**Hand-over after the visit: reception robot with touchscreen**

The customer leases equipment to clinics, hotels and town halls. They want a robot that greets visitors, shows a menu, leads them to a room and returns to its charger. It needs no arms or tray. Volume is 1,000 a year.

What they need:
- Height 1,550 mm at most, so that desk staff see over it. It turns on the spot inside a 700 mm circle and weighs 50 kg at most.
- It guides at 1 m/s, climbs and parks on 1:12 ramps, and crosses 8 mm sills.
- From 1 m/s it stops within 0.5 m, on the ramp too, even if its computers hang.
- The halls have glass doors, open stairs and overhanging counters. It must notice all three.
- It runs 8 hours on a charge and recharges overnight.
- It must use their 15 inch 4:3 touch monitor: glass 344 x 262 mm, VESA 100 mount. The touch area lies 800 to 1,200 mm above the floor, for standing and wheelchair users. A 30 N push square to the glass at its top edge must not tip the robot.
- It has a face that turns at least 40 degrees to each side and nods 12 degrees up and down.
- Their dock has two contacts, 83 and 101 mm above the floor, giving 29.4 V and 4 A.
- It works indoors on dry floors. Humidity swings with the seasons.
- Body and base must separate for the van, and a technician must reach the electronics without stripping the covers.

Cost aim: EUR 2,800 ex works, with tooling spread over three years' sales.

We would build it in our kiosk works. We have no welder, and the assemblers use hand tools and don't fit parts by feel.

The designer's answer:

## What ramp and visitor ask

At the 50 kg limit a 1:12 ramp pulls 50 × 9.81 × 0.083 = 41 N. With about 10 N of rolling drag and 25 N to gain speed at 0.5 m/s², two wheels must give 76 N.

The push on the screen acts 1,086 mm up. Of its 30 N, 26.5 N point backward and 14 N down.

I budget 41 kg, but reckon with 40, as a lighter robot tips more easily. The mass centre is estimated at 390 mm high and 26 mm ahead of the spine, with the battery between the wheels. The worst back-caster contact lies 123 mm behind the spine. The push tips with 26.5 × 1.086 = 29 N m, and the weight holds with 392 × 0.149 = 58 N m.

## Choices weighed

| Question | Taken | Rejected | Why |
|---|---|---|---|
| Support | Two drive wheels, four casters | Two drive wheels, one back caster | Braking at 1.2 m/s² needs the mass centre 390 × 1.2 / 9.81 = 48 mm behind the axle; it is 4 mm behind |
| Uneven floor | Rocker joining drive wheel and front caster | Sprung drive wheels | A spring squeezed 16 mm loses half its force over an 8 mm dip; a rocker's share stays nearly constant |
| Drive | 165 mm hub motors | Geared motors | Only 69 mm lies between battery tray and wheel |
| Battery | 42 cells of 5 Ah, 21 x 70 mm each: 756 Wh | 42 cells of 3.3 Ah: 499 Wh | To last 8 hours until 80 % is left takes 8 × 60 / 0.8 = 600 Wh; 499 Wh falls short once 4 % is lost. Pivot shaft and motor leads bar a larger tray, but both packs fit the same case |
| Upright | 40 x 80 slotted profile | Welded frame | No welder; 40 screws go into slot nuts without a tapped hole |
| Covers | Injection moulded | Vacuum formed | The torso shells alone would need 16 screw seats bonded on by hand |

Cost decides the covers. There are 39 moulded designs. At an assumed EUR 8,000 a tool that is 312,000, or EUR 104 a robot over 3,000 robots. To hold that figure, ear parts, stripes and side lights each use one tool for both sides, and two flat pieces in the lidar slot are cut from sheet.

## Keeping the drive wheels loaded

Each 6 mm steel rocker turns on a common 16 mm shaft. The drive wheel is 80 mm behind the pivot and the front caster's axis 86 mm ahead. With the casters trailing, the drive wheels together carry 392 × 185/269 × 68/148 = 124 N. Climbing at 40 kg takes 41 N, so the tyres need friction of 0.33.

Each hub motor gives 5 N m rated at 140 rpm, or 1.2 m/s. The ramp asks 76 × 0.0825 / 2 = 3.1 N m. Holding brakes give 2 × 3 / 0.0825 = 73 N against 41 N.

Wheel and caster stand outside the pivot block, so the floor's push acts about 59 mm beyond the shaft's hanger. At 50 kg each side carries 490 × 185/269 / 2 = 169 N; three times that bends the shaft to 507 × 59 / 402 = 74 MPa.

## Glass, stairs, counters and stopping

- A lidar looks out through a slot in the base, 21 mm high in front.
- Four sonars, two front and two back, find glass.
- Drop sensors sit outside the four casters. Two more see the floor 0.7 m ahead of them.
- One depth camera looks 20 degrees down at the floor, another 45 degrees up at counters.
- The front bumper holds two switches shut. A knock or a cut lead opens the driver's stop wire.

The stop button opens the same wire without software. So does a watchdog chip on the base board: the board's controller keeps it quiet only while the navigation computer's messages arrive, and when either hangs the wire is open within 0.05 s. The driver then brakes at 1.2 m/s², which takes 0.42 m from 1 m/s.

## A face that turns

The neck turns on two 6805 bearings, 29.5 mm apart. A 30 N push at the crown loads the upper one with 30 × 304 / 29.5 + 30 = 339 N, far below its static rating of about 2,600 N.

Each gearmotor drives a 2:1 spur stage. Pitch gets 0.4 × 2 × 0.9 = 0.7 N m, which holds an estimated 1.7 kg head even with its mass centre 42 mm off the axis. Yaw gets 0.5 N m; turning an estimated 0.02 kg m² at 5 rad/s² takes 0.1.

At the 1.4 N m peak a tooth carries 47 N, or 47 / (5 × 1 × 0.42) = 22 MPa. The large gears are acetal. Nylon that grew 0.8 % in damp air would use up the 0.25 mm tip clearance.

## Materials and processes

| Pieces | Material | Process | What it asks of the shape |
|---|---|---|---|
| Body and base covers | ABS | Injection moulding | Draft, even walls, mostly 2 to 3 mm |
| Windows, light covers | PC | Injection moulding | Gates on an edge or the back |
| Chassis plate, top deck, rockers | Steel, 5 and 6 mm | Laser cut, tapped | Flat outlines |
| Brackets, battery tray | Steel, mostly 2 mm | Laser cut, bent | Inner radius equal to thickness |
| Lidar deck, drawer, cross member, head frame | Aluminium 5052 | Laser cut; all but the deck bent | Nuts or standoffs pressed into thin sheet |
| Posts, hangers, pivot blocks | Aluminium 6061 | Sawn, drilled | Plain bar sections |
| Neck housing and shaft | Aluminium 6061 | Turned | Bearing seats true to one axis |
| Pivot shaft, stub shafts, pinions | Stainless 303 | Turned; pinions hobbed | Bar sizes |
| Large gears | Acetal | Injection moulding | Cored web |
| Baffle, gasket, battery pad | Foam | Die cut | Flat sheet |

Thirteen pins in the spine set the heights of all that carries covers, screen or neck, so nobody measures them. Motors, driver, battery, lidar, cameras, computers, monitor and casters are bought.

## Leads that let the halves part

The base's trunk and three USB leads end at a shelf at the spine's foot. With the waist's back off, four plugs and four M8 screws free the body. Five leads pass through 14 mm bushes in the hollow neck shaft. Slack loops lie at the rockers, the drawer and both head axes.

Base board and wheel driver sit in a drawer whose face is the rear switch panel. Two screws free it, and it draws back 220 mm.

## Building order

1. Chassis plate, posts, back casters, rockers, hub motors, bumper.
2. Lidar deck, side covers, top deck with its sensors.
3. Lidar and battery from below, then skirt, front cover and drawer.
4. Dome and silver band; the spine with pins and nuts already set.
5. Neck, built on the bench; front shells from inside; screen; computers; back shells; head.

The battery and lidar also come out downward, with the skirt off.

## Check

| Target | Verdict |
|---|---|
| Height 1,550 mm | Met: 1,400 mm, about 1,404 at full nod |
| 700 mm circle | Met: 592 mm over the bumper |
| 50 kg | To be tested: 41 kg budgeted, perhaps 46 |
| 1 m/s | Met: 1.2 m/s |
| 1:12 ramp | Met for climbing torque and for holding |
| 8 mm sill | To be tested: rockers allow 12 mm and the skirt clears 16, but the tyres need friction of about 0.7; if they slip, the front casters must be larger |
| Stop in 0.5 m | Level: met by calculation, with tyre friction of 0.4: 0.42 m by button and bumper. Not yet shown when a computer hangs: 0.42 + 0.05 = 0.47 m leaves the driver 0.03 s to react, which its maker must confirm. Ramp: to be tested |
| Glass, stairs, counters | To be tested in a hall |
| 8 hours | Met by calculation: 756 Wh / 60 W = 12.6 h when new and full, and 10 h with 80 % left. With the brakes held open and the head still, the rated loads make 62 W before driving and converter losses, so the draw must be measured: 8 hours allow 94 W when new, 75 W at 80 %; the voltage lost in the diodes behind the charging strips takes a little off that |
| Overnight charge | Met when switched off: 30 Ah / 4 A = 7.5 h, plus taper. Left on at 60 W, the robot takes 2.4 A of that, so a standby has to be worked out |
| Monitor, touch height | Met: 876 to 1,078 mm |
| 30 N push | Met by calculation |
| Turn and nod | Met: 45 and 15 degrees each way |
| Dock contacts | Met: strips at 83 and 101 mm |
| Parting | Met: four plugs, four M8 screws |
| Hand tools, no fitting by feel | Missed for the gears: both motors and the yaw sensor are set to their mesh in the play of their screws, and need fixed seats or a gauge. Neck and pitch bearings, bushes, pins, and the nuts, studs and standoffs in sheet need a press, or must come pressed in |
| Access without stripping covers | Met for base board and driver, by the drawer; missed for both computers and the neck board, which lie behind the back covers: chest and waist back each need a hatch, EUR 5 a robot for two more tools, and the navigation computer must lie crosswise, as its upper screws now sit 13 mm above the waist's edge. To be worked out are the chest hatch's way round the stop button's well, which ends only 3 mm above the main computer's upper screws, and new runs for the navigation computer's leads |
| EUR 2,800 | Not costed; to be priced before tools are ordered |

Weak spots, all still open:
- **Sideways push.** With the casters turned inward, the tipping line runs 133 mm beside the mass centre, so 392 × 0.133 / 1.1 = 47 N at shoulder height can tip the robot. From behind, 392 × 0.084 / 1.1 = 30 N already lifts the back casters. A wider base costs turning room, but 108 mm is free: the back casters must move out, and the rockers out and forward as a whole, since a pivot moved 30 mm alone would halve its drive wheel's load. How far has to be worked out with that load and the lidar's way down past the shaft.
- **Ramp stops.** At 1.5 m/s² each tyre would brake with about 46 N while carrying about 67 N, and need friction near 0.7, with the back casters close to lifting. The driver is therefore set to 1.2 m/s²: 0.42 m, and friction of (48 + 33) / 134 = 0.6. The back casters still carry little. That leaves 0.08 m, of which the watchdog can take 0.05 at 1 m/s. A smooth ramp may not give that friction, so the new base must also put more load on the drive wheels.
- **Twisted floors.** Two pivots and two back casters are four supports, so one back caster can hang free. How far the body then rocks has to be worked out.
- **Lidar view.** It is closed toward the back, where only sonars watch for obstacles. The driver caps reversing at 0.2 m/s, which slows docking. Each front post shades about 7 degrees. If the sonars miss anyone in the hall, the back needs a bumper too.

The model that follows has neither the wider base nor the hatches yet. I hold back its release until both are in and the open points are settled.

design.py (build123d, millimetres) builds the pieces and their assembly, and ends with product, the parts list, where each made piece names the folder of its shop programs. Its other words: bodies: what moves as one, the first standing still; joins: how the copies of a body hold; joints: a tree, each at 0 in the pose drawn; stops: copies that meet at the end of a range; couples: gears, screws, belts and cables; rolls: how it runs on the floor; springs: their two ends; cables: drawn only; order: each copy with the way it comes from, and how far; show: about six seconds of the product at work; along: threaded on before the wire is fixed; yearly: how many are made in a year; spec: the ratings, loads, sizes and flows of such a product; drives: what moves each axis. Part 1 of 5:

FILE: design.py
import functools
import math
from bisect import bisect
from itertools import accumulate

from build123d import *


SIDES = (-1, 1)
UP, DOWN, FORE, AFT, LEFT, RIGHT = (Vector(v) for v in [(0, 0, 1), (0, 0, -1), (0, -1, 0), (0, 1, 0), (-1, 0, 0), (1, 0, 0)])


def corners(x, y):
    return [(sx * x, sy * y) for sy in SIDES for sx in SIDES]


def circle_of(radius, count, start=0):
    return [(radius * math.cos(a), radius * math.sin(a)) for a in (math.radians(start + 360 * k / count) for k in range(count))]


# ---- Skin. A row is: height, half width, depth to the front, depth to the back, fullness (2 an ellipse, 5 a rounded square)
BASE_ROWS = ((25, 204, 280, 226, 6), (68, 203, 279, 225, 6), (117, 201, 277, 223, 6), (155, 198, 274, 220, 6), (184, 194, 271, 217, 6), (213, 188, 266, 212, 6))
BUMPER_ROWS = ((30, 205, 291, 227, 6), (125, 203, 289, 225, 6))  # it leads the covers by 12 and the screen by 30, and the robot turns within its sweep
DOME_ROWS = ((212, 191, 257, 207, 6.5), (240, 189, 248, 201, 5.6), (265, 186, 234, 191, 4.5), (290, 182, 213, 177, 3.6), (318, 176, 177, 157, 3), (345, 166, 131, 131, 2.6), (360, 159, 102, 113, 2.4))
BAND_ROWS = ((335, 171, 136, 136, 2.6), (372, 153, 116, 116, 2.5))
WAIST_ROWS = ((330, 166, 129, 129, 2.5), (362, 157, 121, 121, 2.5), (395, 151, 115, 115, 2.5), (440, 147, 112, 112, 2.5), (500, 150, 114, 114, 2.5), (565, 157, 119, 119, 2.6),
    (630, 166, 125, 125, 2.6),
              (695, 175, 130, 130, 2.7), (740, 181, 133, 133, 2.8))
CHEST_ROWS = ((565, 157, 119, 119, 2.6), (630, 166, 125, 125, 2.6), (695, 175, 130, 130, 2.7), (765, 183, 134, 134, 2.9), (840, 186, 137, 137, 3), (920, 184, 137, 137, 3), (990, 180, 132, 135, 2.9),
              (1045, 175, 123, 131, 2.7), (1085, 168, 111, 127, 2.4), (1110, 158, 99, 124, 2.2), (1127, 143, 82, 122, 2.1), (1143, 121, 62, 120, 2.1), (1153, 105, 49, 118, 2.1))
PANEL_ROWS = ((668, 152, 50, 50, 4), (677, 172, 54, 54, 4), (694, 185, 58, 58, 4), (728, 195, 63, 63, 4), (780, 205, 69, 69, 4), (835, 212, 73, 73, 4), (890, 215, 75, 75, 4), (945, 214, 75, 75, 4),
              (995, 209, 73, 73, 4), (1037, 200, 70, 70, 4), (1070, 190, 65, 65, 4), (1096, 179, 58, 58, 4), (1112, 168, 50, 50, 4), (1121, 154, 42, 42, 4), (1126, 132, 34, 34, 4))
COLLAR_ROWS = ((1100, 149, 104, 148, 2.1), (1185, 93, 57, 92, 2.1))
TORSO_LEAN = 0.02  # draft of the torso halves at their seam
WALL, REBATE, INLAY, BOND, SEAM, LEDGE = 3, 1.5, 2, 0.1, 0.4, 3.5
RIB, FLOOR_T = 2, 2.5  # walls of wells and small mouldings; their floors
BOSS_D, PILOT_D, WELL_D, DRAFT = 7, 2.8, 10.4, 0.7
CLEAR = {2.5: 2.9, 2.9: 3.4, 3: 3.4, 3.5: 3.9, 4: 4.5, 5: 5.5, 6: 6.6, 8: 9}
PITCH = {2: 0.4, 2.5: 0.45, 3: 0.5, 4: 0.7, 5: 0.8, 6: 1, 8: 1.25}
NUT_HOLE = {3: 4.2, 4: 5.4, 5: 6.4, 8: 10.5}  # for self-clinching nuts and standoffs
SMALL_WAY, WIDE_WAY = 16, 28  # cable holes that take a grommet

# ---- Base covers
SKIRT_HALF, SKIRT_FRONT, SKIRT_BACK, SKIRT_R, SKIRT_Z, SKIRT_TOP = 195, -277, 222, 65, 16, 41
SHELL_Z, COVER_Z, SHELL_TOP, FLANGE_X, COVER_INSET = 43, 118.5, 193, 170, 1.5
COVER_EDGE = ((-231, COVER_Z), (-204, SHELL_TOP))  # the front cover's side seams, as y and z
WING_END, WING_LEAN, WING_GAP = -168, 2, 9  # where the bumper's wings end, and the side covers leave them room
SLOT_Z, DOME_Z, DOME_TOP, BAND_TOP, APRON_T = 203, 225, 345, 362, 1
WINDOW_HALF, WINDOW_Z, WINDOW_SCREW = 144, 125, (135, 194)
NICHE_Y, NICHE_HALF, NICHE_Z, PATCH_W, INLET = -254, 122, (151, 184), 96, (126, 3, 135)  # the window's sunk field; its sill falls at 45 degrees
FLUTES, FLUTE, FLUTE_PITCH = 43, (24, 2, 0.4), 5  # upright grooves across that field: length, width, depth
FRONT_SONARS = [(s * 16 * FLUTE_PITCH, 166) for s in SIDES]
BROW_HALF, BROW_TOP, SCOOP_HALF, SCOOP_H, SCOOP_R = 145, 268, 108, 24, 290
LIGHT_X, LIGHT_Y = 151, -190
REAR_HALF, FIELD, FIELD_Y, FIELD_Z = 102, (176, 108), 212, 126  # switch panel with its sunk field
STRIP_Z, STRIP_SCREW_X, STRIP_T, STUD_X, LUG_T = (83, 101), 39, 2, 20, 0.8  # charging strips
SWITCH_AT, FUSE_AT, SONAR_AT = ([(s * x, z) for s in SIDES] for x, z in ((42, 136), (42, 166), (69, 136)))  # power and brake release; main and charge fuse
SWITCH_D, FUSE_D, SONAR_D, FAN_Z, FAN_D, FAN_HOLES = 20, 12, 16, 150, 34, corners(16, 16)
TRUNK_WAY = (190, 180, 20)  # opening through dome and band: the body lifts out through it with its gussets

# ---- Chassis
THIN, MEDIUM, THICK = 2, 3, 5
PRESS, PLAY, END_PLAY = 0.03, 0.03, 0.2  # a seat is this much under what is pressed into it, or over what slides into it; the float along a pivot, to each side
CHASSIS_Z, DECK_Z, TOP_DECK_Z = 109, 187, 233
CHASSIS_TOP, DECK_TOP, TOP_DECK_TOP = CHASSIS_Z + THICK, DECK_Z + MEDIUM, TOP_DECK_Z + THICK
POSTS, POST_D, DOME_POSTS = [(s * 117, y) for y in (-205, 95) for s in SIDES], 14, corners(122, 62)
WHEEL_D, WHEEL_W, WHEEL_X, AXLE_Y, AXLE_D, AXLE_FLATS = 165, 45, 160, -30, 16, 13
AXLE_Z = WHEEL_D / 2
CASTER_X, CASTER_Y, CASTER_D, CASTER_W, CASTER_TRAIL, CASTER_PLATE, CASTER_HOLES = 137, (-196, 141), 65, 24, 18, (60, 2.5), corners(22, 22)
CASTERS = [(s * CASTER_X, y) for y in CASTER_Y for s in SIDES]
ROCKER_Z, ROCKER_T, ROCK = AXLE_Z + AXLE_FLATS / 2, 6, 6  # its underside is as high as a caster; it rocks so many degrees each way, 12 mm of step under a drive wheel
PIVOT_X, PIVOT_Y, PIVOT_Z, PIVOT_D = 110, -110, 75, 16
PIVOT_BLOCK, PIVOT_HOLES, PIVOT_DOWELS = (40, 46, 30), corners(13, 16), [(0, s * 16) for s in SIDES]
BUSH_D, BUSH_L, BUSH_FLANGE, PIVOT_CLIP = 18, 12, (24, 1), (15.2, 1)  # flanged plain bearing 16 x 18 x 12; DIN 471 16 x 1
PIVOT_HALF = PIVOT_BLOCK[0] / 2 + BUSH_FLANGE[1] + END_PLAY
HANGER_BLOCK, HANGER_HOLES = (20, 50, 50), [(0, s * 16) for s in SIDES]
HANGERS = [(s * (PIVOT_X - PIVOT_HALF - HANGER_BLOCK[0] / 2), PIVOT_Y) for s in SIDES]
CLAMP_X, CLAMP_W, CLAMP_L, CLAMP_H, CLAMP_GAP, CLAMP_SCREW_Y = 120, 28, 48, 22, 0.5, 16
BUFFER_D, BUFFER_H = 16, 5
BUFFER_REACH = (CHASSIS_Z - BUFFER_H - PIVOT_Z - (ROCKER_Z + ROCKER_T - PIVOT_Z) / math.cos(math.radians(ROCK))) / math.tan(math.radians(ROCK)) - BUFFER_D / 2
BUFFERS = [(s * CLAMP_X, PIVOT_Y + end * BUFFER_REACH) for end in SIDES for s in SIDES]
# The bumper's ledge slides on the chassis plate. Its two switches are held shut at rest, and open after about 1 mm, at about 13 N
BUMPER_Z, BUMPER_TRAVEL, LEDGE_X, LEDGE_Y, BUMPER_SCREWS = CHASSIS_TOP + FLOOR_T, 8, 168, -272, [(s * 180, -186) for s in SIDES]
SHOULDER, SHOULDER_HEAD, SHOULDER_THREAD = (7, 3), (11, 2.7), 7  # DIN 923 M5
SPRING_X, SPRING_D, SPRING_WIRE, SPRING_COILS, SPRING_FITTED, SPRING_FREE = 100, 10, 0.8, 9, 30, 40
BUMP_SWITCH, BUMP_SWITCH_AT, BUMP_SWITCH_HOLES, BUMP_PLUNGER = (27.8, 15.9, 10.3), (150, -180.7), [(-11.1, 5.15), (11.1, -5.15)], (6.3, 8.7)  # V3 microswitch; its plunger's tip, pressed past the operating point, which is 14.7 from the far hole
BATTERY, BATTERY_Y, PAD, PAD_T, PAD_FITTED = (130, 222, 80), 32, (110, 40, 6), 6, 4
TRAY_Z, TRAY_HALF, TRAY_HOLES = CHASSIS_Z - PAD_FITTED - BATTERY[2] - THIN, BATTERY[0] / 2 + 3, corners(91, 90)
# The control box is a drawer: it slides on the chassis plate, and the switch panel is its face
BOX_HALF, BOX_FRONT, BOX_BACK, BOX_SIDE, BOX_H = 86, -142, FIELD_Y - FLOOR_T, 22, 66
BOX_GUIDES, BOX_WAY, DRAWER_SCREWS = [(s * 50, -134) for s in SIDES], (0, 178), [(s * 72, 98) for s in SIDES]
DRIVER_Y, DRIVER_HOLES, DRIVER_SOCKETS = -75, corners(73, 35), {"left": (-48, 22), "supply": (-18, 16), "control": (22, 14), "right": (48, 22)}  # place, width
BOARD_Y, BASE_BOARD, BASE_BOARD_HOLES, BOARD_T, BOARD_R, STANDOFF_H = 85, (150, 150), [(s * 70, y) for y in (-70, -5, 70) for s in SIDES], 1.6, 3, 8
BASE_SOCKETS = {
    "J1": (-59, 50), "J2": (-28, 67), "J3": (-59, -14), "J4": (-8, 67), "J5": (65, 14), "J6": (14, 69), "J7": (26, 69), "J8": (37, 69), "J9": (68, -48),
    "J10": (24, -68), "J11": (-27, -68), "J12": (-55, -68), "J13": (-39, -67), "J14": (52, -67), "J15": (-15, -68), "J16": (-3, -68), "J17": (8, -68), "J18": (40, -68)}
LIDAR_Y, LIDAR_D, LIDAR_HOLES, LIDAR_PLATE_HOLES, LIDAR_WAY = -188, 76, corners(20, 20), (-48, 48), (60, -148)
SENSOR_Y, ANGLE_W, ANGLE_FOOT, ANGLE_REACH, DEPTH_HOLES, DEPTH_LENSES, DEPTH_T = -247, 20, 22, 14, (-22.5, 22.5), (-30, -8, 12, 30), 20
LOOK_UP, LOOK_DOWN = 45, 20  # of the two depth cameras
BROW_FEET, BROW_BEND, BROW_SEAT, FAR_X, BAFFLE = [(s * 60, -197) for s in SIDES], (82, -209), 11, 63, (146, 16, 3)
DROP_REACH, DROP_ANGLE, DROP_Z, DROP_T, DROP_HOLES, DROP_LENSES = 62, 15, 36, 14, (-12, 12), (-4, 4)  # a drop sensor lies so far outside each caster's axis, clear of its wheel at any heading
DROPS = [Location((x, y, DROP_Z), math.copysign(DROP_ANGLE if y > 0 else 180 - DROP_ANGLE, -x)) * Pos(Y=DROP_REACH) * Rot(Y=180) for x, y in CASTERS]
SKIRT_SCREWS = [(s * x, y) for x, y in ((72, -215), (98, 196)) for s in SIDES]
SHELL_SCREWS, FLOOR_SCREWS = [(s * x, y) for x, y in ((178, -110), (178, 50), (128, 194)) for s in SIDES], [(s * 70, -228) for s in SIDES]
BASE_LED = (162, -230)
CEILING_SCREWS = [(s * x, y) for x, y in ((110, -140), (92, 100)) for s in SIDES]
TRUNK_Y, TRUNK_D = 112, 36
CHASSIS_WAYS, DECK_WAYS, BASE_CLAMPS = ([(s * x, y) for s in SIDES] for x, y in ((116, 40), (103, 12), (102, 141)))

# ---- Torso
TRIM_Z, TRIM_DIP, TRIM_HALF, TRIM_W, TRIM_END = 693, 617, 74, 10, -22.5
INSERT_HALF, INSERT_TOP, GLOW_W = 65, 405, 8
SHOULDER_Z, SHOULDER_DIP, COLLAR_Z, COLLAR_DIP = 1143, (97, 30), 1173, (76, 23)  # a dip: how far forward, how far down
NECKLINE = (86, 61, 83)  # the collar's opening: half width, front, back
CAMERA_AT, CAMERA_TILT, CAMERA_D, CAMERA_RING, CAMERA_HOLES = (0, -88.5, 1128), 25, 14, (19, 1.2), (-9, 9)
CAMERA = Plane(CAMERA_AT, x_dir=RIGHT, z_dir=FORE.rotate(Axis.X, -CAMERA_TILT))  # it looks up at the face of a visitor at the screen
CAMERA_SEAT, BEZEL_L, COLLAR_LIP = CAMERA.offset(-15.3), 4, 4
STRIPE_LEDGE = 10  # under each edge of the side stripe
SHOULDER_STRIPE = (14, 121, 144)  # width, inner and outer end
CHEST_GAP = 2  # side panels and shoulder stripes cover the seam between the chest's halves
CHEST_RIBS = {-1: [(169, 715), (157, 1095)], 1: [(173, 745), (162, 1075)]}  # of the front and the back: inner edge and height
SCREEN_AT, SCREEN_LEAN, SCREEN_T, GLASS, PANEL_VIEW = (0, -197, 977), 28, 20, (344, 262), (304, 228)
VESA = corners(50, 50)  # VESA 100, M4
SCREEN = Plane(SCREEN_AT, x_dir=RIGHT, z_dir=(0, -math.cos(math.radians(SCREEN_LEAN)), math.sin(math.radians(SCREEN_LEAN))))
POD_HALF, POD_TOP, POD_TIP = 54, 1112, -215
RING_Z, RING_H, RING_W, RING_GLOW = 940, 272, 96, 14
CHANNEL, CHANNEL_WAY = (9, 2.6), (0, RING_Z - (RING_H - RING_GLOW) / 2)  # for the LED strip under a ring: width and depth; the hole for its lead
STOP_Z, STOP_Y = 985, 124  # stop button

# ---- Torso frame
SPINE_W, SPINE_D, SPINE_TOP, SLOT_X, SLOT_W, SLOT_LIP, SLOT_DEPTH = 80, 40, 1036, 20, 8.2, 4.3, 12.2  # 40 x 80 profile, slot 8
SPINE_FACE = SPINE_D / 2
DOWEL, DOWEL_HOLE, DOWEL_STEP, DOWEL_Y = (4, 8), 4.1, -10, -7.8  # a pin in the spine sets the height of each bracket: below its screws, or beside the slot
GUSSET_T, GUSSET_BOLTS, GUSSET_Z = 4, corners(70, 70), (276, 318)
WAIST_Z, WAIST_X, WAIST_REACH = (450, 565), 62, 92
CHEST_Z, CHEST_X, CHEST_REACH = (745, 1020), 100, 100
BRACKET_H, BRACKET_STEP = 32, 7  # a tab's plain hole lies this far above its middle, the tapped one as far below
SCREEN_BRACKET_Z, CROSS_Z, CROSS_HALF, CROSS_FRONT = (920, 956), (848, 972), 160, -45
CROSS_MID = sum(CROSS_Z) / 2
PANEL_SCREW_Z, SPEAKER_HOLES = (845, 975), (-34, 34)
NAV_X, NAV_Z, NAV_HOLES, NAV_PLATE_Z = 66, 648, corners(58, 22), (600, 696)
CLAMP_Z, CLAMP_Y, CLAMP_BORE = (520, 795), SPINE_FACE + 14, 20  # cable clamps
SHELF_Z, SHELF_SCREW_Z, SHELF_SOCKETS = 382, 402, [(x, 50) for x in (-51, -17, 17, 51)]  # where the base's four leads plug into the body
HEAD_CLAMP_Z = 1024  # grips the head's leads below the neck
COMPUTER_X, COMPUTER_HOLES = -30, corners(74, 38)
NECK_BOARD_X, NECK_BOARD, NECK_BOARD_HOLES = 103, (84, 70), corners(37, 30)
NECK_SOCKETS = {"J1": (20, -28), "J2": (24, 28), "J3": (-13, 28), "J4": (12.5, 28), "J5": (0, 28), "J6": (-35, 10), "J7": (35, 10), "J8": (-25, 28)}
SHOULDER_SCREW_Z, PLATE_Z, PLATE_SCREWS = (985, 1020), 1097, corners(58, 28)
PLATE_TOP = PLATE_Z + MEDIUM

# ---- Neck
NECK_Y, SLEEVE_D, SLEEVE_Z = 10, 108, 1130
LINER_Z, LINER_IN, LINER_SCREWS = 1124, 0.5, corners(29, 41)
NECK_BEARING, PITCH_BEARING, PITCH_BALL = (25, 28.8, 37, 7), (8, 10.2, 16, 5), (13, 8)  # 6805 and GE8C: bore, inner ring, outside, width; its ball
HOUSING_Z, HOUSING_TOP, HOUSING_D, HOUSING_FLANGE, HOUSING_PILOT, HOUSING_SCREWS = 1061, 1099.5, 44, (62, 9), 41, circle_of(26.5, 4, 45)
BEARING_Z = (HOUSING_Z + 2, HOUSING_TOP - NECK_BEARING[3])
SHAFT_Z, SHAFT_BORE, SHAFT_COLLAR, SHAFT_HEAD, CLIP = 1057, 16, 28, 46, (23.9, 1.2)
GEAR_Z, GEAR_W, MODULE, GEAR_TEETH, PINION_TEETH, BACKLASH = 1104, 8, 1, 60, 30, 0.3
PINION_Z, PINION_HUB, PINION_W, SET_Z = 5, (12, 5), 5, 2.5  # off the motor's face; hub; teeth; set screw
CENTRES = MODULE * (GEAR_TEETH + PINION_TEETH) / 2
GEAR_TOP, YOKE_Z = GEAR_Z + GEAR_W, 1141
SHAFT_SCREWS, SLEEVE_SCREWS, YOKE_DOWELS = circle_of(18, 4, 45), [(s * 12, s * 38) for s in SIDES], corners(6.5, 16.5)
FAIRLEAD = (14, 21, 4, 8)  # at each end of the shaft's bore: bore, flange, its height, shank
MOTOR_HOLES, ANGLE_HOLES, MOTOR_SHAFT, MOTOR_FLAT, SHAFT_OUT = (-8.5, 8.5), (-12.5, 12.5), 4, 3.5, 16  # 25 mm gearmotor
YAW, PITCH_RANGE = 45, 15
FINGER_Z, PIN_D, PIN_L, STOP_R, STOP_POST = 1118, 8, 32, 38, (12, 22)
STOP_ANGLE = YAW + 5 + math.degrees(math.asin((PIN_D + STOP_POST[0]) / 2 / STOP_R))  # the pin meets a post 5 degrees past each limit
YAW_STOPS = [circle_of(STOP_R, 1, s * STOP_ANGLE - 90)[0] for s in SIDES]

# ---- Head, about the pitch axis
HEAD_Y, HEAD_Z, HEAD_HALF, HEAD_R, HEAD_FULL = -20, 1285, 130, 111, 2.2
VISOR_HALF, VISOR_UP, VISOR_Z, VISOR_FULL, RIM_W, RIM_PROUD = 107, 68.5, -4, 2.5, 5, 1.4
EAR_D, EAR_HOLE, EAR_X, EAR_CAP_D, EAR_CAP_X, EAR_RING = 94, 76, 129, 84, 135, (21, 27)
EAR_FLARE = (53, 118.2)  # where an ear blends into the head
HEAD_LIP, HEAD_LIP_HALF, HEAD_LAND = 3, 108, 123.4  # the lip at the seam; a flat for the gate under each ear
CROWN_D, CROWN_HOLE, CROWN_Z, MIC_Z, MIC_SCREWS = 86, 72, 115, 106, circle_of(19, 3, 90)
MIC_PORTS, MIC_PORT_D, GASKET, GASKET_T, GASKET_FITTED = circle_of(29, 6), 3, (67, 48), 2, 1.4
NECK_SLOT = (34, -16, 72)  # half width, front, back; its ends meet the yoke 3 to 4 degrees past each limit of the nod
LEG_X, ARM_X, FRAME_T, FRAME_Y, TAB_Y = 28, 49, 2.5, -56, 30
PITCH_MOTOR_AT = circle_of(CENTRES, 1, -15)[0]
STUB_D, STUB_FLANGE, STUB_SCREWS, STUB_THREAD, PITCH_GEAR_SCREWS = 12, (30, 3), circle_of(11.5, 3, 90), 11, circle_of(21, 3, 30)
PITCH_GEAR_X, ARM_OUT = 35, ARM_X + FRAME_T
STUB_X = ARM_OUT + STUB_FLANGE[1]
FACE_BOSSES, FACE_HOLES, SKULL_WELLS = corners(35, 77), corners(28, 38), corners(65, 22)
SHIELD_R, SHIELD_ANGLE, SHIELD_T, SHIELD_HOLES, SHIELD_WAY = 97, 20, 1.5, (-5, 5), 20
SHIELD = Plane(Rot(X=SHIELD_ANGLE) * Pos(Z=-SHIELD_R))
SHIELD_SCREWS = [SHIELD.from_local_coords((0, y, 10)) for y in SHIELD_HOLES]
NECK, HEAD = Location((0, NECK_Y, 0)), Location((0, HEAD_Y, HEAD_Z))
FAR = 300


# ---- Shapes that many pieces use
def block(x0, x1, y0, y1, z0, z1):
    return Solid.make_box(x1 - x0, y1 - y0, z1 - z0, Plane((x0, y0, z0)))


def rod(d, start, way, length, draft=0):
    """A cylinder from start along way; with draft it widens by so many degrees a side."""
    plane = Plane(start, z_dir=way)
    if not draft:
        return Solid.make_cylinder(d / 2, length, plane)
    return Solid.make_cone(d / 2, d / 2 + length * math.tan(math.radians(draft)), length, plane)


def rounded(*points):
    """The face inside corners (x, y) or (x, y, radius)."""
    ends, edges = [], []
    for before, here, after in zip(points[-1:] + points, points, points[1:] + points[:1]):
        corner = Vector(here[:2])
        if len(here) < 3:
            ends.append((corner, corner))
            continue
        back, on = (Vector(before[:2]) - corner).normalized(), (Vector(after[:2]) - corner).normalized()
        half = math.radians(back.get_angle(on)) / 2
        reach = here[2] / math.tan(half)
        ends.append((corner + back * reach, corner + on * reach))
        edges.append(Edge.make_three_point_arc(ends[-1][0], corner + (back + on).normalized() * here[2] * (1 / math.sin(half) - 1), ends[-1][1]))
    edges += [Edge.make_line(a[1], b[0]) for a, b in zip(ends, ends[1:] + ends[:1]) if (a[1] - b[0]).length > 1e-6]
    face = Face(Wire(edges))
    return face if face.normal_at().Z > 0 else -face


def symmetric(*half):
    """The face whose right half has these corners."""
    return rounded(*half, *[(-p[0], *p[1:]) for p in reversed(half)])


def oblong(width, height, radius, x=0, y=0):
    return rounded(*[(x + sx * width / 2, y + sy * height / 2, radius) for sx, sy in ((1, -1), (1, 1), (-1, 1), (-1, -1))])


def grown(face, by):
    return Face(face.outer_wire().offset_2d(by, kind=Kind.INTERSECTION)) if by else face


def prism(face, plane=Plane.XZ, start=0, end=FAR):
    """The face laid on the plane and drawn along its normal; by default from the middle of the robot forward."""
    return Solid.extrude(plane.offset(start) * face, plane.z_dir * (end - start))


def tapered(outline, y0, y1, grow0, grow1):
    """An outline (x, z) that grows on its way from y0 to y1."""
    return Solid.make_loft([Plane.XZ.offset(-y) * outline(grow).outer_wire() for y, grow in ((y0, grow0), (y1, grow1))], ruled=True)


def across(face):
    """A side outline (y, z) drawn through the robot's width."""
    return prism(face, Plane.YZ, -FAR, FAR)


def layer(low, high):
    return block(-FAR, FAR, -FAR, FAR, low, high)


def turned(*profile):
    """A solid of revolution about z from corners (radius, z) or (radius, z, fillet)."""
    return Solid.revolve(Plane.XZ * rounded(*profile), 360, Axis.Z)


def holes(d, points, way, depth):
    return [rod(d, point, way, depth) for point in points]


def cored(d, points, way, depth):
    """Moulded holes that narrow to d at their far end."""
    return [rod(d, Vector(point) + way * depth, -way, depth, DRAFT) for point in points]


def tapped(d, start, way, depth):
    """A blind thread with its core hole three pitches deeper."""
    core, deep = round(d - PITCH[d], 1) / 2, depth + 3 * PITCH[d]
    return Plane(start, z_dir=way) * turned((0, 0), (d / 2, 0), (d / 2, depth), (core, depth), (core, deep), (0, deep + 0.6 * core))


def drilled(d, start, way, depth):
    """A blind hole, with the drill's point below its depth."""
    return Plane(start, z_dir=way) * turned((0, 0), (d / 2, 0), (d / 2, depth), (0, depth + 0.3 * d))


def lifted(points, z):
    return [Vector(x, y, z) for x, y in points]


def upright(points, y):
    return [Vector(x, y, z) for x, z in points]


def sideways(points, x):
    return [Vector(x, y, z) for y, z in points]


def copies(piece, places):
    return [place * piece for place in places]


def ring(outside, inside, z0, z1):
    return turned((inside / 2, z0), (outside / 2, z0), (outside / 2, z1), (inside / 2, z1))


def case(width, height, radius, z0, z1, x=0, y=0):
    return prism(oblong(width, height, radius, x, y), Plane.XY, z0, z1)


def bow(half, depth, full, z=0.0, lean=0.0, spans=16):
    """Half of a superellipse, from +x to -x through y = depth."""
    turns = [k * math.pi / 400 for k in range(401)]
    rise = [abs(math.sin(t)) ** (2 / full) if 0 < k < 400 else 0 for k, t in enumerate(turns)]
    slant = lean * abs(depth)
    fine = [Vector((half - slant * r) * math.copysign(abs(math.cos(t)) ** (2 / full), math.cos(t)), depth * r, z) for t, r in zip(turns, rise)]
    run = [0, *accumulate((b - a).length for a, b in zip(fine, fine[1:]))]
    spots = [(bisect(run, s := run[-1] * k / spans) - 1, s) for k in range(1, spans)]
    points = [fine[0], *(fine[i] + (fine[i + 1] - fine[i]) * ((s - run[i]) / (run[i + 1] - run[i])) for i, s in spots), fine[-1]]
    ways = [Vector(-slant, way * depth, 0).normalized() * (run[-1] / spans) for way in (1, -1)]
    return Edge.make_spline(points, ways, parameters=list(range(spans + 1)), scale=False)


@functools.cache
def hull(rows, inset=0.0, lean=0.0):
    """The smooth body through the rows, or the one that lies inset under its surface."""
    sections = []
    for k, row in enumerate(rows):
        low, high = rows[max(k - 1, 0)], rows[min(k + 1, len(rows) - 1)]
        slopes = [(high[i] - low[i]) / (high[0] - low[0]) for i in (1, 2, 3)]
        shift = inset * slopes[0] / math.hypot(1, slopes[0])
        half, front, back = (size + slope * shift - inset * math.hypot(1, slope) for size, slope in zip(row[1:4], slopes))
        sections.append(Wire([bow(half, depth, row[4], row[0] + shift, lean) for depth in (-front, back)]))
    return Solid.make_loft(sections)


base = functools.partial(hull, BASE_ROWS)
bumper = functools.partial(hull, BUMPER_ROWS)
dome = functools.partial(hull, DOME_ROWS)
band = functools.partial(hull, BAND_ROWS)
waist = functools.partial(hull, WAIST_ROWS, lean=TORSO_LEAN)
chest = functools.partial(hull, CHEST_ROWS, lean=TORSO_LEAN)
flank = functools.partial(hull, PANEL_ROWS)
collar = functools.partial(hull, COLLAR_ROWS)


@functools.cache
def skull(inset=0.0, seam=1):
    """The head, round about its ear axis."""
    profile = bow(HEAD_HALF - inset, seam * (HEAD_R - inset), HEAD_FULL).trim(0.05, 0.95)
    a, b = profile.start_point(), profile.end_point()
    return Solid.revolve(Face(Wire([profile, *Wire.make_polygon([b, (b.X, 0), (a.X, 0), a], close=False).edges()])), 360, Axis.X)


def inlay(body, region, inset=0.0, thickness=INLAY):
    """The patch of skin that is bonded into a rebate."""
    under = inset + REBATE - BOND
    return (body(under - thickness) & region) - body(under)


def rebate(body, region, inset=0.0):
    return region - body(inset + REBATE)


def boss(foot, way, body, outside=BOSS_D, bore=PILOT_D, length=60):
    """A cored screw boss from its free end at foot to the wall."""
    return (rod(outside, foot, way, length, DRAFT) - rod(bore, foot, way, length, -DRAFT)) & body


def well(foot, way, grow, bore=WELL_D, length=80, draft=1):
    """A sunk screw seat that stands on foot: its pocket (grow 0), or its outside (grow RIB)."""
    return rod(bore + 2 * grow, Vector(foot) + way * FLOOR_T * (1 - grow / RIB), way, length, draft)


def bend(plane, start, end, angle, t):
    """A sheet's bend of inner radius t, and the plane of the leg beyond it. The sheet lies above the plane, left of start to end."""
    a, b, normal = plane.from_local_coords(start), plane.from_local_coords(end), plane.z_dir
    along = (b - a).normalized()
    axis = Axis(a + normal * 2 * t, -along) if angle > 0 else Axis(a - normal * t, along)
    arc = Solid.revolve(Face(Wire.make_polygon([a, b, b + normal * t, a + normal * t])), abs(angle), axis)
    spot = [Vertex(p).rotate(axis, abs(angle)).center() for p in ((a + b) / 2, (a + b) / 2 + normal)]
    return arc, Plane(spot[0], x_dir=-along, z_dir=spot[1] - spot[0])


def flange(plane, start, end, angle, t, leg):
    """A bend with its leg: a length, or an outline whose y runs away from the bend."""
    arc, beyond = bend(plane, start, end, angle, t)
    half = math.dist(start, end) / 2
    return [arc, prism(leg if isinstance(leg, Face) else symmetric((half, 0), (half, leg, 3)), beyond, 0, t)]


def hat(plane, half, width, rise, brim, t):
    """A strip along the plane's x with two legs rise high at +-half (outside), each bent out to a brim that ends at +-brim."""
    x, y, high = half - 2 * t, width / 2, rise - 4 * t
    solids = [prism(symmetric((x, -y), (x, y)), plane, 0, t)]
    for s in SIDES:
        arc, leg = bend(plane, (s * x, -s * y), (s * x, s * y), 90, t)
        solids += [arc, prism(symmetric((y, 0), (y, high)), leg, 0, t), *flange(leg, (y, high), (-y, high), -90, t, brim - half - t)]
    return solids


def toothed(teeth):
    """An involute spur gear's face, 20 degrees, with a tooth on +x."""
    pitch, pressure = MODULE * teeth / 2, math.radians(20)
    base_circle, root, tip = pitch * math.cos(pressure), pitch - 1.25 * MODULE, pitch + MODULE
    involute = lambda r: math.tan(a := math.acos(min(base_circle / r, 1))) - a
    half = lambda r: (math.pi * MODULE / 2 - BACKLASH / 2) / (2 * pitch) + involute(pitch) - involute(r)
    edges = []
    for k in range(teeth):
        point = lambda r, s, tooth=k: Vector(r * math.cos(a := 2 * math.pi * tooth / teeth + s * half(r)), r * math.sin(a))
        edges += [Edge.make_three_point_arc(*(point(r, -1) for r in (root, pitch, tip))), Edge.make_line(point(tip, -1), point(tip, 1)),
                  Edge.make_three_point_arc(*(point(r, 1) for r in (tip, pitch, root))), Edge.make_line(point(root, 1), point(root, -1, k + 1))]
    return Face(Wire(edges))


def flatted(d, flat, z0, z1):
    """A D shaft along z with its flat toward +x."""
    return rod(d, (0, 0, z0), UP, z1 - z0) - block(flat - d / 2, d, -d, d, z0, z1)


# ---- Base covers
def cover_opening(gap=0):
    (y0, z0), (y1, z1) = COVER_EDGE
    return across(grown(rounded((-FAR, z0 - gap), (y0, z0 - gap), (2 * y1 - y0, 2 * z1 - z0), (-FAR, 2 * z1 - z0)), -gap))


def wing_room(gap, top):
    """All below top that lies before the leaning ends of the bumper's wings, and so far behind them."""
    end = lambda z: (WING_END + gap + (BUMPER_Z - z) * math.tan(math.radians(WING_LEAN)), z)
    return across(rounded((-FAR, 0), end(0), end(top), (-FAR, top)))


def window_outline(grow=0):
    return grown(symmetric((WINDOW_HALF - 7, WINDOW_Z, 26), (WINDOW_HALF + 1, SLOT_Z + 12)), grow)


def brow_outline(grow=0):
    return grown(symmetric((BROW_HALF + 4, DOME_Z - 20), (BROW_HALF - 9, BROW_TOP, 26)), grow)


def rear_notch(grow=0):
    """The switch panel's outline, drawn through the back of the base."""
    return prism(grown(symmetric((REAR_HALF - 3, SHELL_Z - 20), (REAR_HALF, SHELL_TOP + 20)), grow), Plane.XZ, -FAR, -FLANGE_X)


def rear_field(grow):
    floor = FIELD_Y - FLOOR_T * grow / RIB
    return Solid.make_loft([Plane.XZ.offset(-y) * oblong(*(size + 2 * (grow + flare) for size in FIELD), 10 + grow + flare, y=FIELD_Z).outer_wire() for y, flare in ((floor, 0), (floor + 20, 1))])


def skirt_tub(inset):
    outline = lambda k: symmetric((SKIRT_HALF - k, SKIRT_FRONT + k, SKIRT_R - k), (SKIRT_HALF - k, SKIRT_BACK - k, SKIRT_R - k))
    return Solid.make_loft([outline(k).outer_wire().moved(Pos(Z=z)) for z, k in ((SKIRT_Z + inset, inset + 3), (SKIRT_TOP + inset, inset))])


DROP_BOSSES = [(drop * Pos(x, 0, THIN)).position for drop in DROPS for x in DROP_HOLES]


def make_skirt():
    """It carries the four drop sensors, each 6 mm above its underside and in the middle of its opening."""
    feet, sweep = lifted(SKIRT_SCREWS, CHASSIS_Z), 2 * CASTER_TRAIL + CASTER_D + 3
    with BuildPart() as part:
        add(skirt_tub(0))
        add(skirt_tub(FLOOR_T), mode=Mode.SUBTRACT)
        with BuildSketch(Plane.XY.offset(SKIRT_Z)):  # ways for wheels, casters and drop sensors
            with Locations(*[(s * WHEEL_X, AXLE_Y) for s in SIDES]):
                RectangleRounded(WHEEL_W + 7, 130, 5)
            with Locations(*CASTERS[:2]):
                SlotOverall(sweep + 12, sweep, rotation=90)
            with Locations(*CASTERS[2:]):
                Circle(sweep / 2)
        extrude(amount=FLOOR_T, mode=Mode.SUBTRACT)
        add(copies(case(17, 22, 3, DROP_Z - SKIRT_Z - FLOOR_T, DROP_Z, y=-6), DROPS), mode=Mode.SUBTRACT)
        add([well(foot, DOWN, RIB, length=CHASSIS_Z - SKIRT_Z - FLOOR_T + 1.5) for foot in feet])
        add([well(foot, DOWN, 0, length=CHASSIS_Z) for foot in feet] + holes(CLEAR[4], feet, DOWN, 5), mode=Mode.SUBTRACT)
        add([boss(foot, DOWN, layer(SKIRT_Z + 1, FAR), 5.5, 2.3, DROP_Z) for foot in DROP_BOSSES])
    return part.part


FINGER = (BUMP_SWITCH_AT[0] + BUMP_PLUNGER[0], BUMP_SWITCH_AT[1] + BUMP_PLUNGER[1])


def make_bumper():
    """The band that wraps the front corners. Each wing slides under a shoulder screw, so that it gives at either corner alone, and has a finger that lets go of a switch."""
    x, y = FINGER
    with BuildPart() as part:
        add(bumper() & layer(SHELL_Z, BUMPER_Z))
        fillet(part.edges().group_by(Axis.Z)[-1], 2)
        add(wing_room(0, BUMPER_Z + 1), mode=Mode.INTERSECT)
        add(bumper(WALL) & layer(0, CHASSIS_TOP), mode=Mode.SUBTRACT)
        with BuildSketch(Plane.XY.offset(CHASSIS_TOP)):
            add(symmetric((LEDGE_X, LEDGE_Y, 55), (LEDGE_X, y - 0.5, 1), (x - 8, y - 0.5), (x - 8, 0)))
            with Locations(*[(a, b - BUMPER_TRAVEL / 2 - 0.7) for a, b in BUMPER_SCREWS]):
                SlotCenterToCenter(BUMPER_TRAVEL + 1, SHOULDER[0] + 0.4, rotation=90)
        extrude(amount=FLOOR_T, mode=Mode.SUBTRACT)
        with BuildSketch(Plane.XY.offset(BUMPER_Z)):  # the fingers
            with Locations(*[(s * x, y + RIB / 2) for s in SIDES]):
                Rectangle(14, RIB)
        extrude(amount=5, taper=DRAFT)
        with BuildSketch(Plane.XY.offset(CHASSIS_TOP)):  # the springs' seats, each on a rib
            with Locations(*[(s * SPRING_X, LEDGE_Y) for s in SIDES]):
                add(symmetric((0.9, -14), (0.9, -RIB), (SPRING_D / 2 + 1, -RIB), (SPRING_D / 2 + 1, 0)))
        extrude(amount=-9, taper=DRAFT)
    return part.part


def make_right_base_cover():
    """It hangs by its flange between the lidar deck and the slot floor, and draws off sideways once its three screws are out. No lead is tied to it."""
    with BuildPart() as part:
        add(base() & block(REAR_HALF - 20, FAR, -FAR, FAR, SHELL_Z, SHELL_TOP))
        add(base(WALL) & layer(0, DECK_TOP), mode=Mode.SUBTRACT)
        add(prism(symmetric((FLANGE_X, -FAR), (FLANGE_X, 186, 70)), Plane.XY, DECK_Z, SLOT_Z), mode=Mode.SUBTRACT)
        for opening in (cover_opening(), wing_room(WING_GAP, COVER_Z), rear_notch(-LEDGE), rebate(base, rear_notch(0.2))):
            add(opening, mode=Mode.SUBTRACT)
        add(holes(CLEAR[4], lifted(SHELL_SCREWS, DECK_Z), UP, 10), mode=Mode.SUBTRACT)
    return part.part


def make_left_base_cover():
    with BuildPart() as part:
        mirror(make_right_base_cover(), about=Plane.YZ)
    return part.part


def cover_ledges(x, z):
    """All that lies above z and further out than x."""
    return [block(*sorted((s * x, s * FAR)), -FAR, FAR, z, FAR) for s in SIDES]


def make_front_cover():
    """Its ledges slide in between the lidar deck and the slot floor, and the window's two screws keep it there."""
    with BuildPart() as part:
        add(base(COVER_INSET) & layer(COVER_Z, SLOT_Z - FLOOR_T - BOND))
        add(cover_opening(1), mode=Mode.INTERSECT)
        add(base(COVER_INSET + WALL).cut(*cover_ledges(LIGHT_X + 3, DECK_TOP)), mode=Mode.SUBTRACT)
        add(cover_ledges(LIGHT_X - 0.3, SHELL_TOP), mode=Mode.SUBTRACT)
        add(prism(window_outline(-LEDGE)), mode=Mode.SUBTRACT)
        add(rebate(base, prism(window_outline(0.2)), COVER_INSET), mode=Mode.SUBTRACT)
    return part.part


LIMITER_L = 14  # the window's screws bottom on standoffs, and put no strain on the polycarbonate
WINDOW_SEAT = SENSOR_Y + THIN - LIMITER_L
WINDOW_SCREWS = [(s * WINDOW_SCREW[0], WINDOW_SCREW[1]) for s in SIDES]
SILL = Plane((0, NICHE_Y, NICHE_Z[0]), x_dir=RIGHT, z_dir=FORE + UP)


def niche(grow):
    """The window's sunk field (grow 0), or the back of its wall (grow INLAY)."""
    low, high = NICHE_Z
    section = lambda deep: symmetric((NICHE_HALF + 1.2 * grow - 6 + deep * 0.55, low - 1.41 * grow - deep, 12 + deep / 2), (NICHE_HALF + 1.2 * grow + deep * 0.55, high + grow + deep / 12, 5 + grow))
    return Solid.make_loft([Plane.XZ.offset(deep - NICHE_Y) * section(deep).outer_wire() for deep in (-grow, 24)], ruled=True)


def make_sensor_window():
    with BuildPart() as part:
        add(inlay(base, prism(window_outline()) & layer(0, SLOT_Z), COVER_INSET))
        add(niche(INLAY) & base(COVER_INSET + 0.4))
        add(niche(0), mode=Mode.SUBTRACT)
        add([rod(8.6, foot, FORE, 25, DRAFT) & base(COVER_INSET + 0.4) for foot in upright(WINDOW_SCREWS, SENSOR_Y)])
        add([rod(6.2, seat, FORE, 15, DRAFT) for seat in upright(WINDOW_SCREWS, WINDOW_SEAT)] + cored(CLEAR[4], upright(WINDOW_SCREWS, SENSOR_Y), FORE, SENSOR_Y - WINDOW_SEAT), mode=Mode.SUBTRACT)
        add(Solid.extrude(SILL.offset(-0.4) * symmetric((PATCH_W / 2, -18, 6), (PATCH_W / 2, -1, 1)), FORE * 2), mode=Mode.SUBTRACT)  # the polished patch before the lower depth camera
        with BuildSketch(Plane.XZ.offset(-NICHE_Y)):
            with Locations((0, sum(NICHE_Z) / 2)), GridLocations(FLUTE_PITCH, 0, FLUTES, 1):
                SlotOverall(*FLUTE[:2], rotation=90)
        extrude(amount=-FLUTE[2], mode=Mode.SUBTRACT)
        with BuildSketch(Plane.XZ):
            add(oblong(*INLET[:2], 1.2, y=INLET[2]))  # air inlet
            with Locations(*FRONT_SONARS), GridLocations(FLUTE_PITCH, 0, 3, 1):  # before a sonar three grooves go right through
                SlotOverall(13, FLUTE[1], rotation=90)
        extrude(amount=FAR, mode=Mode.SUBTRACT)
    return part.part


def make_right_base_light():
    with BuildPart() as part:
        add(base(0.5) & block(LIGHT_X, FAR, -FAR, LIGHT_Y, SHELL_TOP, SLOT_Z - FLOOR_T - BOND))
        add(base(0.5 + WALL), mode=Mode.SUBTRACT)
    return part.part


def make_left_base_light():
    with BuildPart() as part:
        mirror(make_right_base_light(), about=Plane.YZ)
    return part.part


STRIP_SCREWS, STUDS = [(s * STRIP_SCREW_X, z) for z in STRIP_Z for s in SIDES], [(-STUD_X, z) for z in STRIP_Z]
FAN_SCREWS = [(x, FAN_Z + z) for x, z in FAN_HOLES]
PANEL_HOLES = ((SWITCH_AT, SWITCH_D + 0.2), (FUSE_AT, FUSE_D + 0.2), (FAN_SCREWS, CLEAR[3]))  # through the panel and the control box's back


def make_switch_panel():
    with BuildPart() as part:
        add(inlay(base, rear_notch() & layer(SHELL_Z, SHELL_TOP)))
        add(rear_field(RIB) & base(0.4))
        add(rear_field(0), mode=Mode.SUBTRACT)
        with BuildSketch(Plane.XZ.offset(-FIELD_Y)):
            for spots, d in (*PANEL_HOLES, (SONAR_AT, SONAR_D + BOND), (STRIP_SCREWS, CLEAR[3]), (STUDS, 11), (DRAWER_SCREWS, CLEAR[4])):
                with Locations(*spots):
                    Circle(d / 2)
            for x in range(-15, 16, 5):  # air outlet
                with Locations((x, FAN_Z)):
                    SlotOverall(round(math.sqrt(FAN_D ** 2 - 4 * x ** 2)), 3, rotation=90)
        extrude(amount=FLOOR_T, mode=Mode.SUBTRACT)
    return part.part


def island(inset, low, high):
    """The wall that closes the back of the lidar slot."""
    return Solid.make_loft([oblong(330 - 2 * k, 200 - 2 * k, 45 - k, y=80).outer_wire().moved(Pos(Z=z)) for z, k in ((low, inset), (high, inset + (high - low) / 60))])


FLOOR_WELLS = lifted(SHELL_SCREWS, SHELL_TOP)  # their screws are worked in the slot with an angled key


def make_slot_floor():
    under = SLOT_Z - FLOOR_T
    with BuildPart() as part:
        add(base(1) & layer(SHELL_TOP + SEAM, SLOT_Z))
        add(base(1 + FLOOR_T) & layer(0, under), mode=Mode.SUBTRACT)
        add(block(-FAR, FAR, -FAR, LIGHT_Y + SEAM, 0, under), mode=Mode.SUBTRACT)
        add(prism(window_outline(SEAM)) - base(COVER_INSET + REBATE + SEAM), mode=Mode.SUBTRACT)
        add(island(0, under, TOP_DECK_Z - MEDIUM - SEAM))
        add(island(RIB, under - 1, TOP_DECK_Z), mode=Mode.SUBTRACT)
        add([well(foot, UP, RIB, length=under - SHELL_TOP + 1) for foot in FLOOR_WELLS])
        add([boss(foot, UP, layer(0, under + 1)) for foot in lifted(FLOOR_SCREWS, DECK_TOP)])
        add([well(foot, UP, 0, length=12) for foot in FLOOR_WELLS] + holes(CLEAR[4], FLOOR_WELLS, UP, 5), mode=Mode.SUBTRACT)
        add(holes(POST_D + 1, lifted(POSTS[:2], under), UP, 5) + [rod(LIDAR_D + 3, (0, LIDAR_Y, under), UP, 5)], mode=Mode.SUBTRACT)
    return part.part


def make_lidar_apron():
    with BuildPart() as part:
        with BuildSketch():
            add(symmetric((109, -266.5, 150), (WINDOW_HALF, -256), (128, -218, 4), (107, -218, 4), (107, -176, 6), (90, -140, 8)))
            with Locations((0, LIDAR_Y)):
                Circle(LIDAR_D / 2 + 1, mode=Mode.SUBTRACT)
        extrude(amount=APRON_T)
    return part.part


def make_slot_ceiling():
    with BuildPart() as part:
        with BuildSketch():
            add(symmetric((BROW_BEND[0] + 4, BROW_FEET[0][1] + 11, 3), (BROW_BEND[0] + 4, -227, 3), (181, -227, 55), (181, 189, 80)))
            for spots, d in ((POSTS, POST_D + 1), (CEILING_SCREWS, CLEAR[4]), (DOME_POSTS, 10), (GUSSET_BOLTS, 14), ([(0, TRUNK_Y)], TRUNK_D + 10)):
                with Locations(*spots):
                    Circle(d / 2, mode=Mode.SUBTRACT)
        extrude(amount=MEDIUM)
    return part.part


def make_dome():
    with BuildPart() as part:
        add(dome() & layer(DOME_Z, DOME_TOP))
        add(dome(WALL) & layer(0, DOME_TOP - WALL), mode=Mode.SUBTRACT)
        add(prism(oblong(*TRUNK_WAY), Plane.XY, DOME_TOP - 10, DOME_TOP), mode=Mode.SUBTRACT)
        add(prism(brow_outline(-LEDGE - 2)), mode=Mode.SUBTRACT)
        add(rebate(dome, prism(brow_outline(0.2))), mode=Mode.SUBTRACT)
        add(holes(CLEAR[4], lifted(DOME_POSTS, DOME_TOP), DOWN, 5), mode=Mode.SUBTRACT)
    return part.part


def scoop(grow):
    """The arch over the lidar (grow 0), or the back of its wall (grow INLAY). Its flat end is the window of the floor camera and the far drop sensors, square to their axes."""
    arch = lambda k: (Face(Wire.make_circle(SCOOP_R + k)).moved(Pos(Y=DOME_Z + SCOOP_H - SCOOP_R)) & symmetric((SCOOP_HALF + k, DOME_Z - 20), (SCOOP_HALF + k, FAR))).face()
    return tapered(arch, -222, -262, grow - 0.4, grow + 0.4) & (HIGH_CAMERA * block(-FAR, FAR, -FAR, FAR, DEPTH_T + GASKET_FITTED + INLAY - grow, FAR))


SCOOP_FOOT = Plane((0, -256, DOME_Z)).rotated((DRAFT, 0, 0)) * block(-FAR, FAR, -FAR, FAR, 0, FAR)


def make_brow():
    with BuildPart() as part:
        add(inlay(dome, prism(brow_outline()) & layer(DOME_Z, FAR)))
        add((scoop(INLAY) & SCOOP_FOOT) & dome(0.4))
        add(scoop(0), mode=Mode.SUBTRACT)
    return part.part


BAFFLE_HOLES = [*[(x, 10) for x in DEPTH_LENSES], *[(s * FAR_X + x, 4.5) for s in SIDES for x in DROP_LENSES]]  # place, diameter

def make_brow_baffle():
    """Squeezed between the brow and the lenses, it gives each emitter and receiver a cell of its own."""
    with BuildPart() as part:
        with BuildSketch():
            RectangleRounded(*BAFFLE)
            for x, d in BAFFLE_HOLES:
                pierce([(x, 0)], d)
        extrude(amount=GASKET_T)
    return part.part


def make_silver_band():
    with BuildPart() as part:
        add(band() & layer(DOME_TOP + SEAM, BAND_TOP))
        add(band(FLOOR_T) & layer(0, BAND_TOP - FLOOR_T), mode=Mode.SUBTRACT)
        add([rod(8, foot, UP, BAND_TOP - DOME_TOP - 1, 1) for foot in lifted(DOME_POSTS, DOME_TOP)])
        add([prism(oblong(*TRUNK_WAY), Plane.XY, DOME_TOP, BAND_TOP), *cored(CLEAR[4], lifted(DOME_POSTS, DOME_TOP), UP, 20)], mode=Mode.SUBTRACT)
    return part.part


# ---- Torso covers
WAIST_FOOT = BAND_TOP + SEAM


def bib(grow=0):
    """All above the middle of the black trim."""
    return grown(symmetric((TRIM_HALF - 4, TRIM_DIP, 26), (TRIM_HALF + 4, TRIM_Z, 17), (250, TRIM_Z), (250, 1250)), grow)


def trim_way(grow=0):
    """The trim's band; it narrows toward the sides by its draft."""
    band_outline = lambda k: ((bib(TRIM_W / 2 + k) - bib(-TRIM_W / 2 - k)) & symmetric((200, 0), (200, TRIM_Z + 20))).face()
    return tapered(band_outline, 0, -135, grow - 1.3, grow + 0.15)


def stem_outline(grow=0):
    half = TRIM_W / 2 + grow
    return symmetric((half, INSERT_TOP + GLOW_W + SEAM - 3 * grow), (half, TRIM_DIP - TRIM_W / 2 - 0.2 + 10 * grow))


def insert_outline(grow=0):
    return symmetric((INSERT_HALF + grow, DOME_TOP), (INSERT_HALF + grow, INSERT_TOP + grow, 0.5 + max(grow, 0) * 0.75))


def side_stripe(grow=0):
    """The black stripe between the waist shells, as a side outline."""
    return grown(symmetric((52, DOME_TOP - 10), (22, 430, 200), (22, TRIM_Z + 30)), grow)


def stripe_seat(gap):
    """What a waist shell gives up to the side stripes: their middle, and a rebate at their edges that leaves a ledge behind them."""
    return [across(side_stripe(-STRIPE_LEDGE)), rebate(waist, across(side_stripe(gap)))]


def bracket_holes(x, heights, step):
    return [(s * x, z + step) for z in heights for s in SIDES]


WAIST_BOSSES, WAIST_WELLS = (upright(bracket_holes(WAIST_X, WAIST_Z, -s * BRACKET_STEP), s * WAIST_REACH) for s in SIDES)
CHEST_BOSSES, CHEST_WELLS = (upright(bracket_holes(CHEST_X, CHEST_Z, -s * BRACKET_STEP), s * CHEST_REACH) for s in SIDES)


def make_waist_front():
    with BuildPart() as part:
        add(waist() & block(-FAR, FAR, -FAR, -10, WAIST_FOOT, TRIM_Z + 10))
        add(waist(WALL), mode=Mode.SUBTRACT)
        for opening in (prism(bib(SEAM / 2)), *stripe_seat(BOND)):
            add(opening, mode=Mode.SUBTRACT)
        add(rebate(waist, trim_way(0.2) + prism((stem_outline(0.2) + insert_outline(GLOW_W + 0.2)).face())), mode=Mode.SUBTRACT)
        with BuildSketch(Plane.XZ):  # ways for the light
            with Locations((0, INSERT_TOP + GLOW_W / 2)), GridLocations(INSERT_HALF, 0, 2, 1):
                SlotOverall(INSERT_HALF - 6, 4)
            with Locations((0, (BAND_TOP + INSERT_TOP) / 2 + 1)), GridLocations(2 * INSERT_HALF + GLOW_W, 0, 2, 1):
                SlotOverall(34, 4, rotation=90)
        extrude(amount=FAR, mode=Mode.SUBTRACT)
        add([boss(foot, FORE, waist(WALL - 0.8)) for foot in WAIST_BOSSES])
    return part.part


def make_waist_back():
    with BuildPart() as part:
        add(waist() & block(-FAR, FAR, 10, FAR, WAIST_FOOT, TRIM_Z - SEAM / 2))
        add(waist(WALL), mode=Mode.SUBTRACT)
        for opening in stripe_seat(SEAM):
            add(opening, mode=Mode.SUBTRACT)
        add([well(foot, AFT, RIB) & waist(WALL - 0.8) for foot in WAIST_WELLS])
        add([well(foot, AFT, 0) for foot in WAIST_WELLS] + holes(CLEAR[4], WAIST_WELLS, AFT, 5), mode=Mode.SUBTRACT)
    return part.part


def make_side_stripe():
    """Bonded to the front's ledge, and lying on the back's."""
    with BuildPart() as part:
        add(inlay(waist, prism(side_stripe(), Plane.YZ) & layer(WAIST_FOOT, TRIM_Z - TRIM_W / 2 - SEAM)))
    return part.part


def make_trim():
    with BuildPart() as part:
        add(inlay(waist, trim_way() & block(-FAR, FAR, -FAR, TRIM_END, 0, SHOULDER_Z)))
    return part.part


def make_trim_stem():
    with BuildPart() as part:
        add(inlay(waist, prism(stem_outline())))
    return part.part


def make_waist_insert():
    with BuildPart() as part:
        add(inlay(waist, prism(insert_outline()) & layer(WAIST_FOOT, TRIM_Z), thickness=1.6))
    return part.part


def make_waist_light():
    with BuildPart() as part:
        add(inlay(waist, (prism(insert_outline(GLOW_W)) - prism(insert_outline(0.2))) & layer(WAIST_FOOT, TRIM_Z)))
    return part.part


def above_neckline(z, dip):
    """All above an edge that is level at the back and dips toward the front."""
    reach, drop = dip
    curve = Edge.make_spline([(-1.3 * reach * k / 6, z - drop * (1.3 * k / 6) ** 1.5) for k in range(7)], [(-1, 0), (-reach, -1.7 * drop)])
    rest = Wire.make_polygon([curve.end_point(), (curve.end_point().X, z + 100), (FAR, z + 100), (FAR, z), (0, z)], close=False)
    return across(Face(Wire([curve, *rest.edges()])))


def screen_pod(inset):
    """The wedge on the chest behind the screen."""
    outline = symmetric((72, 890, 10), (72, 1040, 20), (POD_HALF, 1066, 20), (POD_HALF, POD_TOP, 8))
    wedge = tapered(lambda k: grown(outline, k), -70, POD_TIP + inset, -inset, -inset - 2.6)
    return wedge - prism(oblong(500, 500, 1), SCREEN, -SCREEN_T - 1 - inset, 100)


def speaker_way():
    return across(oblong(90, 290, 44, y=CROSS_MID))


def chest_ribs(s):
    """They stiffen a half's edge, and reach across the seam inside the other half, which keeps the two flush."""
    own, ribs = block(-FAR, FAR, *sorted((s * CHEST_GAP / 2, s * FAR)), 0, SHOULDER_Z), []
    for x, z in CHEST_RIBS[s]:
        for side in SIDES:
            blade = tapered(lambda k: rounded(*[(side * u, z + v) for u, v in ((x - k, -0.6 - k), (220, -0.6 - k), (220, 0.6 + k), (x - k, 0.6 + k))]), -s * 8, s * 70, 0, 0.7)
            ribs += [(blade & own) & chest(WALL - 0.8), blade & chest(WALL + 0.2)]
    return ribs


def make_chest_front():
    with BuildPart() as part:
        add(chest() & prism(bib(-SEAM / 2), start=CHEST_GAP / 2))
        add(above_neckline(SHOULDER_Z, SHOULDER_DIP), mode=Mode.SUBTRACT)
        add(screen_pod(0))
        add(chest(WALL), mode=Mode.SUBTRACT)
        add(screen_pod(WALL), mode=Mode.SUBTRACT)
        add([speaker_way(), prism(oblong(128, 128, 3, y=967))], mode=Mode.SUBTRACT)
        add(rebate(waist, trim_way(0.2)), mode=Mode.SUBTRACT)
        add([boss(foot, FORE, chest(WALL - 0.8)) for foot in CHEST_BOSSES])
        add(chest_ribs(-1))
    return part.part


def stop_well(grow):
    return well((0, STOP_Y - FLOOR_T, STOP_Z), AFT, grow, 58, 30, 10)


def make_chest_back():
    with BuildPart() as part:
        add(chest() & block(-FAR, FAR, CHEST_GAP / 2, FAR, TRIM_Z + SEAM / 2, SHOULDER_Z))
        add(chest(WALL), mode=Mode.SUBTRACT)
        add(speaker_way(), mode=Mode.SUBTRACT)
        add([cup & chest(WALL - 0.8) for cup in [stop_well(RIB), *[well(foot, AFT, RIB) for foot in CHEST_WELLS]]])
        add([stop_well(0), *[well(foot, AFT, 0) for foot in CHEST_WELLS]], mode=Mode.SUBTRACT)
        add(holes(CLEAR[4], CHEST_WELLS, AFT, 5) + [rod(22.3, (0, STOP_Y, STOP_Z), FORE, 5)], mode=Mode.SUBTRACT)  # 22 mm panel hole
        with BuildSketch(Plane.XZ):  # vents for the computer
            with Locations((0, 880)), GridLocations(70, 11, 2, 7):
                SlotOverall(60, 4)
        extrude(amount=-FAR, mode=Mode.SUBTRACT)
        add(chest_ribs(1))
    return part.part


def make_shoulder_stripe():
    wide, start, end = SHOULDER_STRIPE
    with BuildPart() as part:
        add(chest(-1.4) & block(start, end, -wide / 2, wide / 2, PLATE_Z, COLLAR_Z))
        add(chest(-BOND), mode=Mode.SUBTRACT)
    return part.part


def side_ring(grow=0):
    outer, inner = (Face(Wire([Edge.make_ellipse(RING_W / 2 + k, RING_H / 2 + k)])) for k in (grow, -RING_GLOW - grow))
    return prism((outer - inner).face().moved(Pos(0, RING_Z)), Plane.YZ, 150)


def ring_band(wide, draft):
    """Along the middle of a side ring; with draft it widens outward."""
    oval = lambda x, k: Plane.YZ.offset(x) * Wire([Edge.make_ellipse((RING_W - RING_GLOW) / 2 + k, (RING_H - RING_GLOW) / 2 + k)]).moved(Pos(0, RING_Z))
    outer, inner = (Solid.make_loft([oval(x, s * (wide / 2 + (x - 200) * math.tan(math.radians(draft)))) for x in (170, 220)], ruled=True) for s in (1, -1))
    return outer - inner


CHANNEL_FLOOR = REBATE + CHANNEL[1]
PANEL_GAP, PANEL_WELLS = 1.4, sideways([(0, z) for z in PANEL_SCREW_Z], CROSS_HALF)
PANEL_LAND = 64  # a flat for the gate on the back edge


def make_right_side_panel():
    with BuildPart() as part:
        add(flank() & block(115, FAR, -FAR, PANEL_LAND, 0, 1200))
        add(chest(-PANEL_GAP), mode=Mode.SUBTRACT)
        add(flank(WALL), mode=Mode.SUBTRACT)
        add((ring_band(CHANNEL[0] + 2 * RIB, DRAFT) & flank(WALL - 0.8)) - flank(CHANNEL_FLOOR + RIB))
        add(rebate(flank, side_ring(0.2)), mode=Mode.SUBTRACT)
        add(ring_band(CHANNEL[0], DRAFT) - flank(CHANNEL_FLOOR), mode=Mode.SUBTRACT)
        add([well(foot, RIGHT, RIB) & flank(WALL - 0.8) for foot in PANEL_WELLS])
        add([well(foot, RIGHT, 0) for foot in PANEL_WELLS] + holes(CLEAR[4], PANEL_WELLS, RIGHT, 5), mode=Mode.SUBTRACT)
        with BuildSketch(Plane.YZ):  # speaker grille
            with Locations((0, CROSS_MID)), GridLocations(0, 8, 1, 7):
                SlotOverall(36, 3)
            with Locations(CHANNEL_WAY):
                Circle(3)
        extrude(amount=FAR, mode=Mode.SUBTRACT)
    return part.part


def make_left_side_panel():
    with BuildPart() as part:
        mirror(make_right_side_panel(), about=Plane.YZ)
    return part.part


def make_side_light():
    with BuildPart() as part:
        add(inlay(flank, side_ring()))
    return part.part
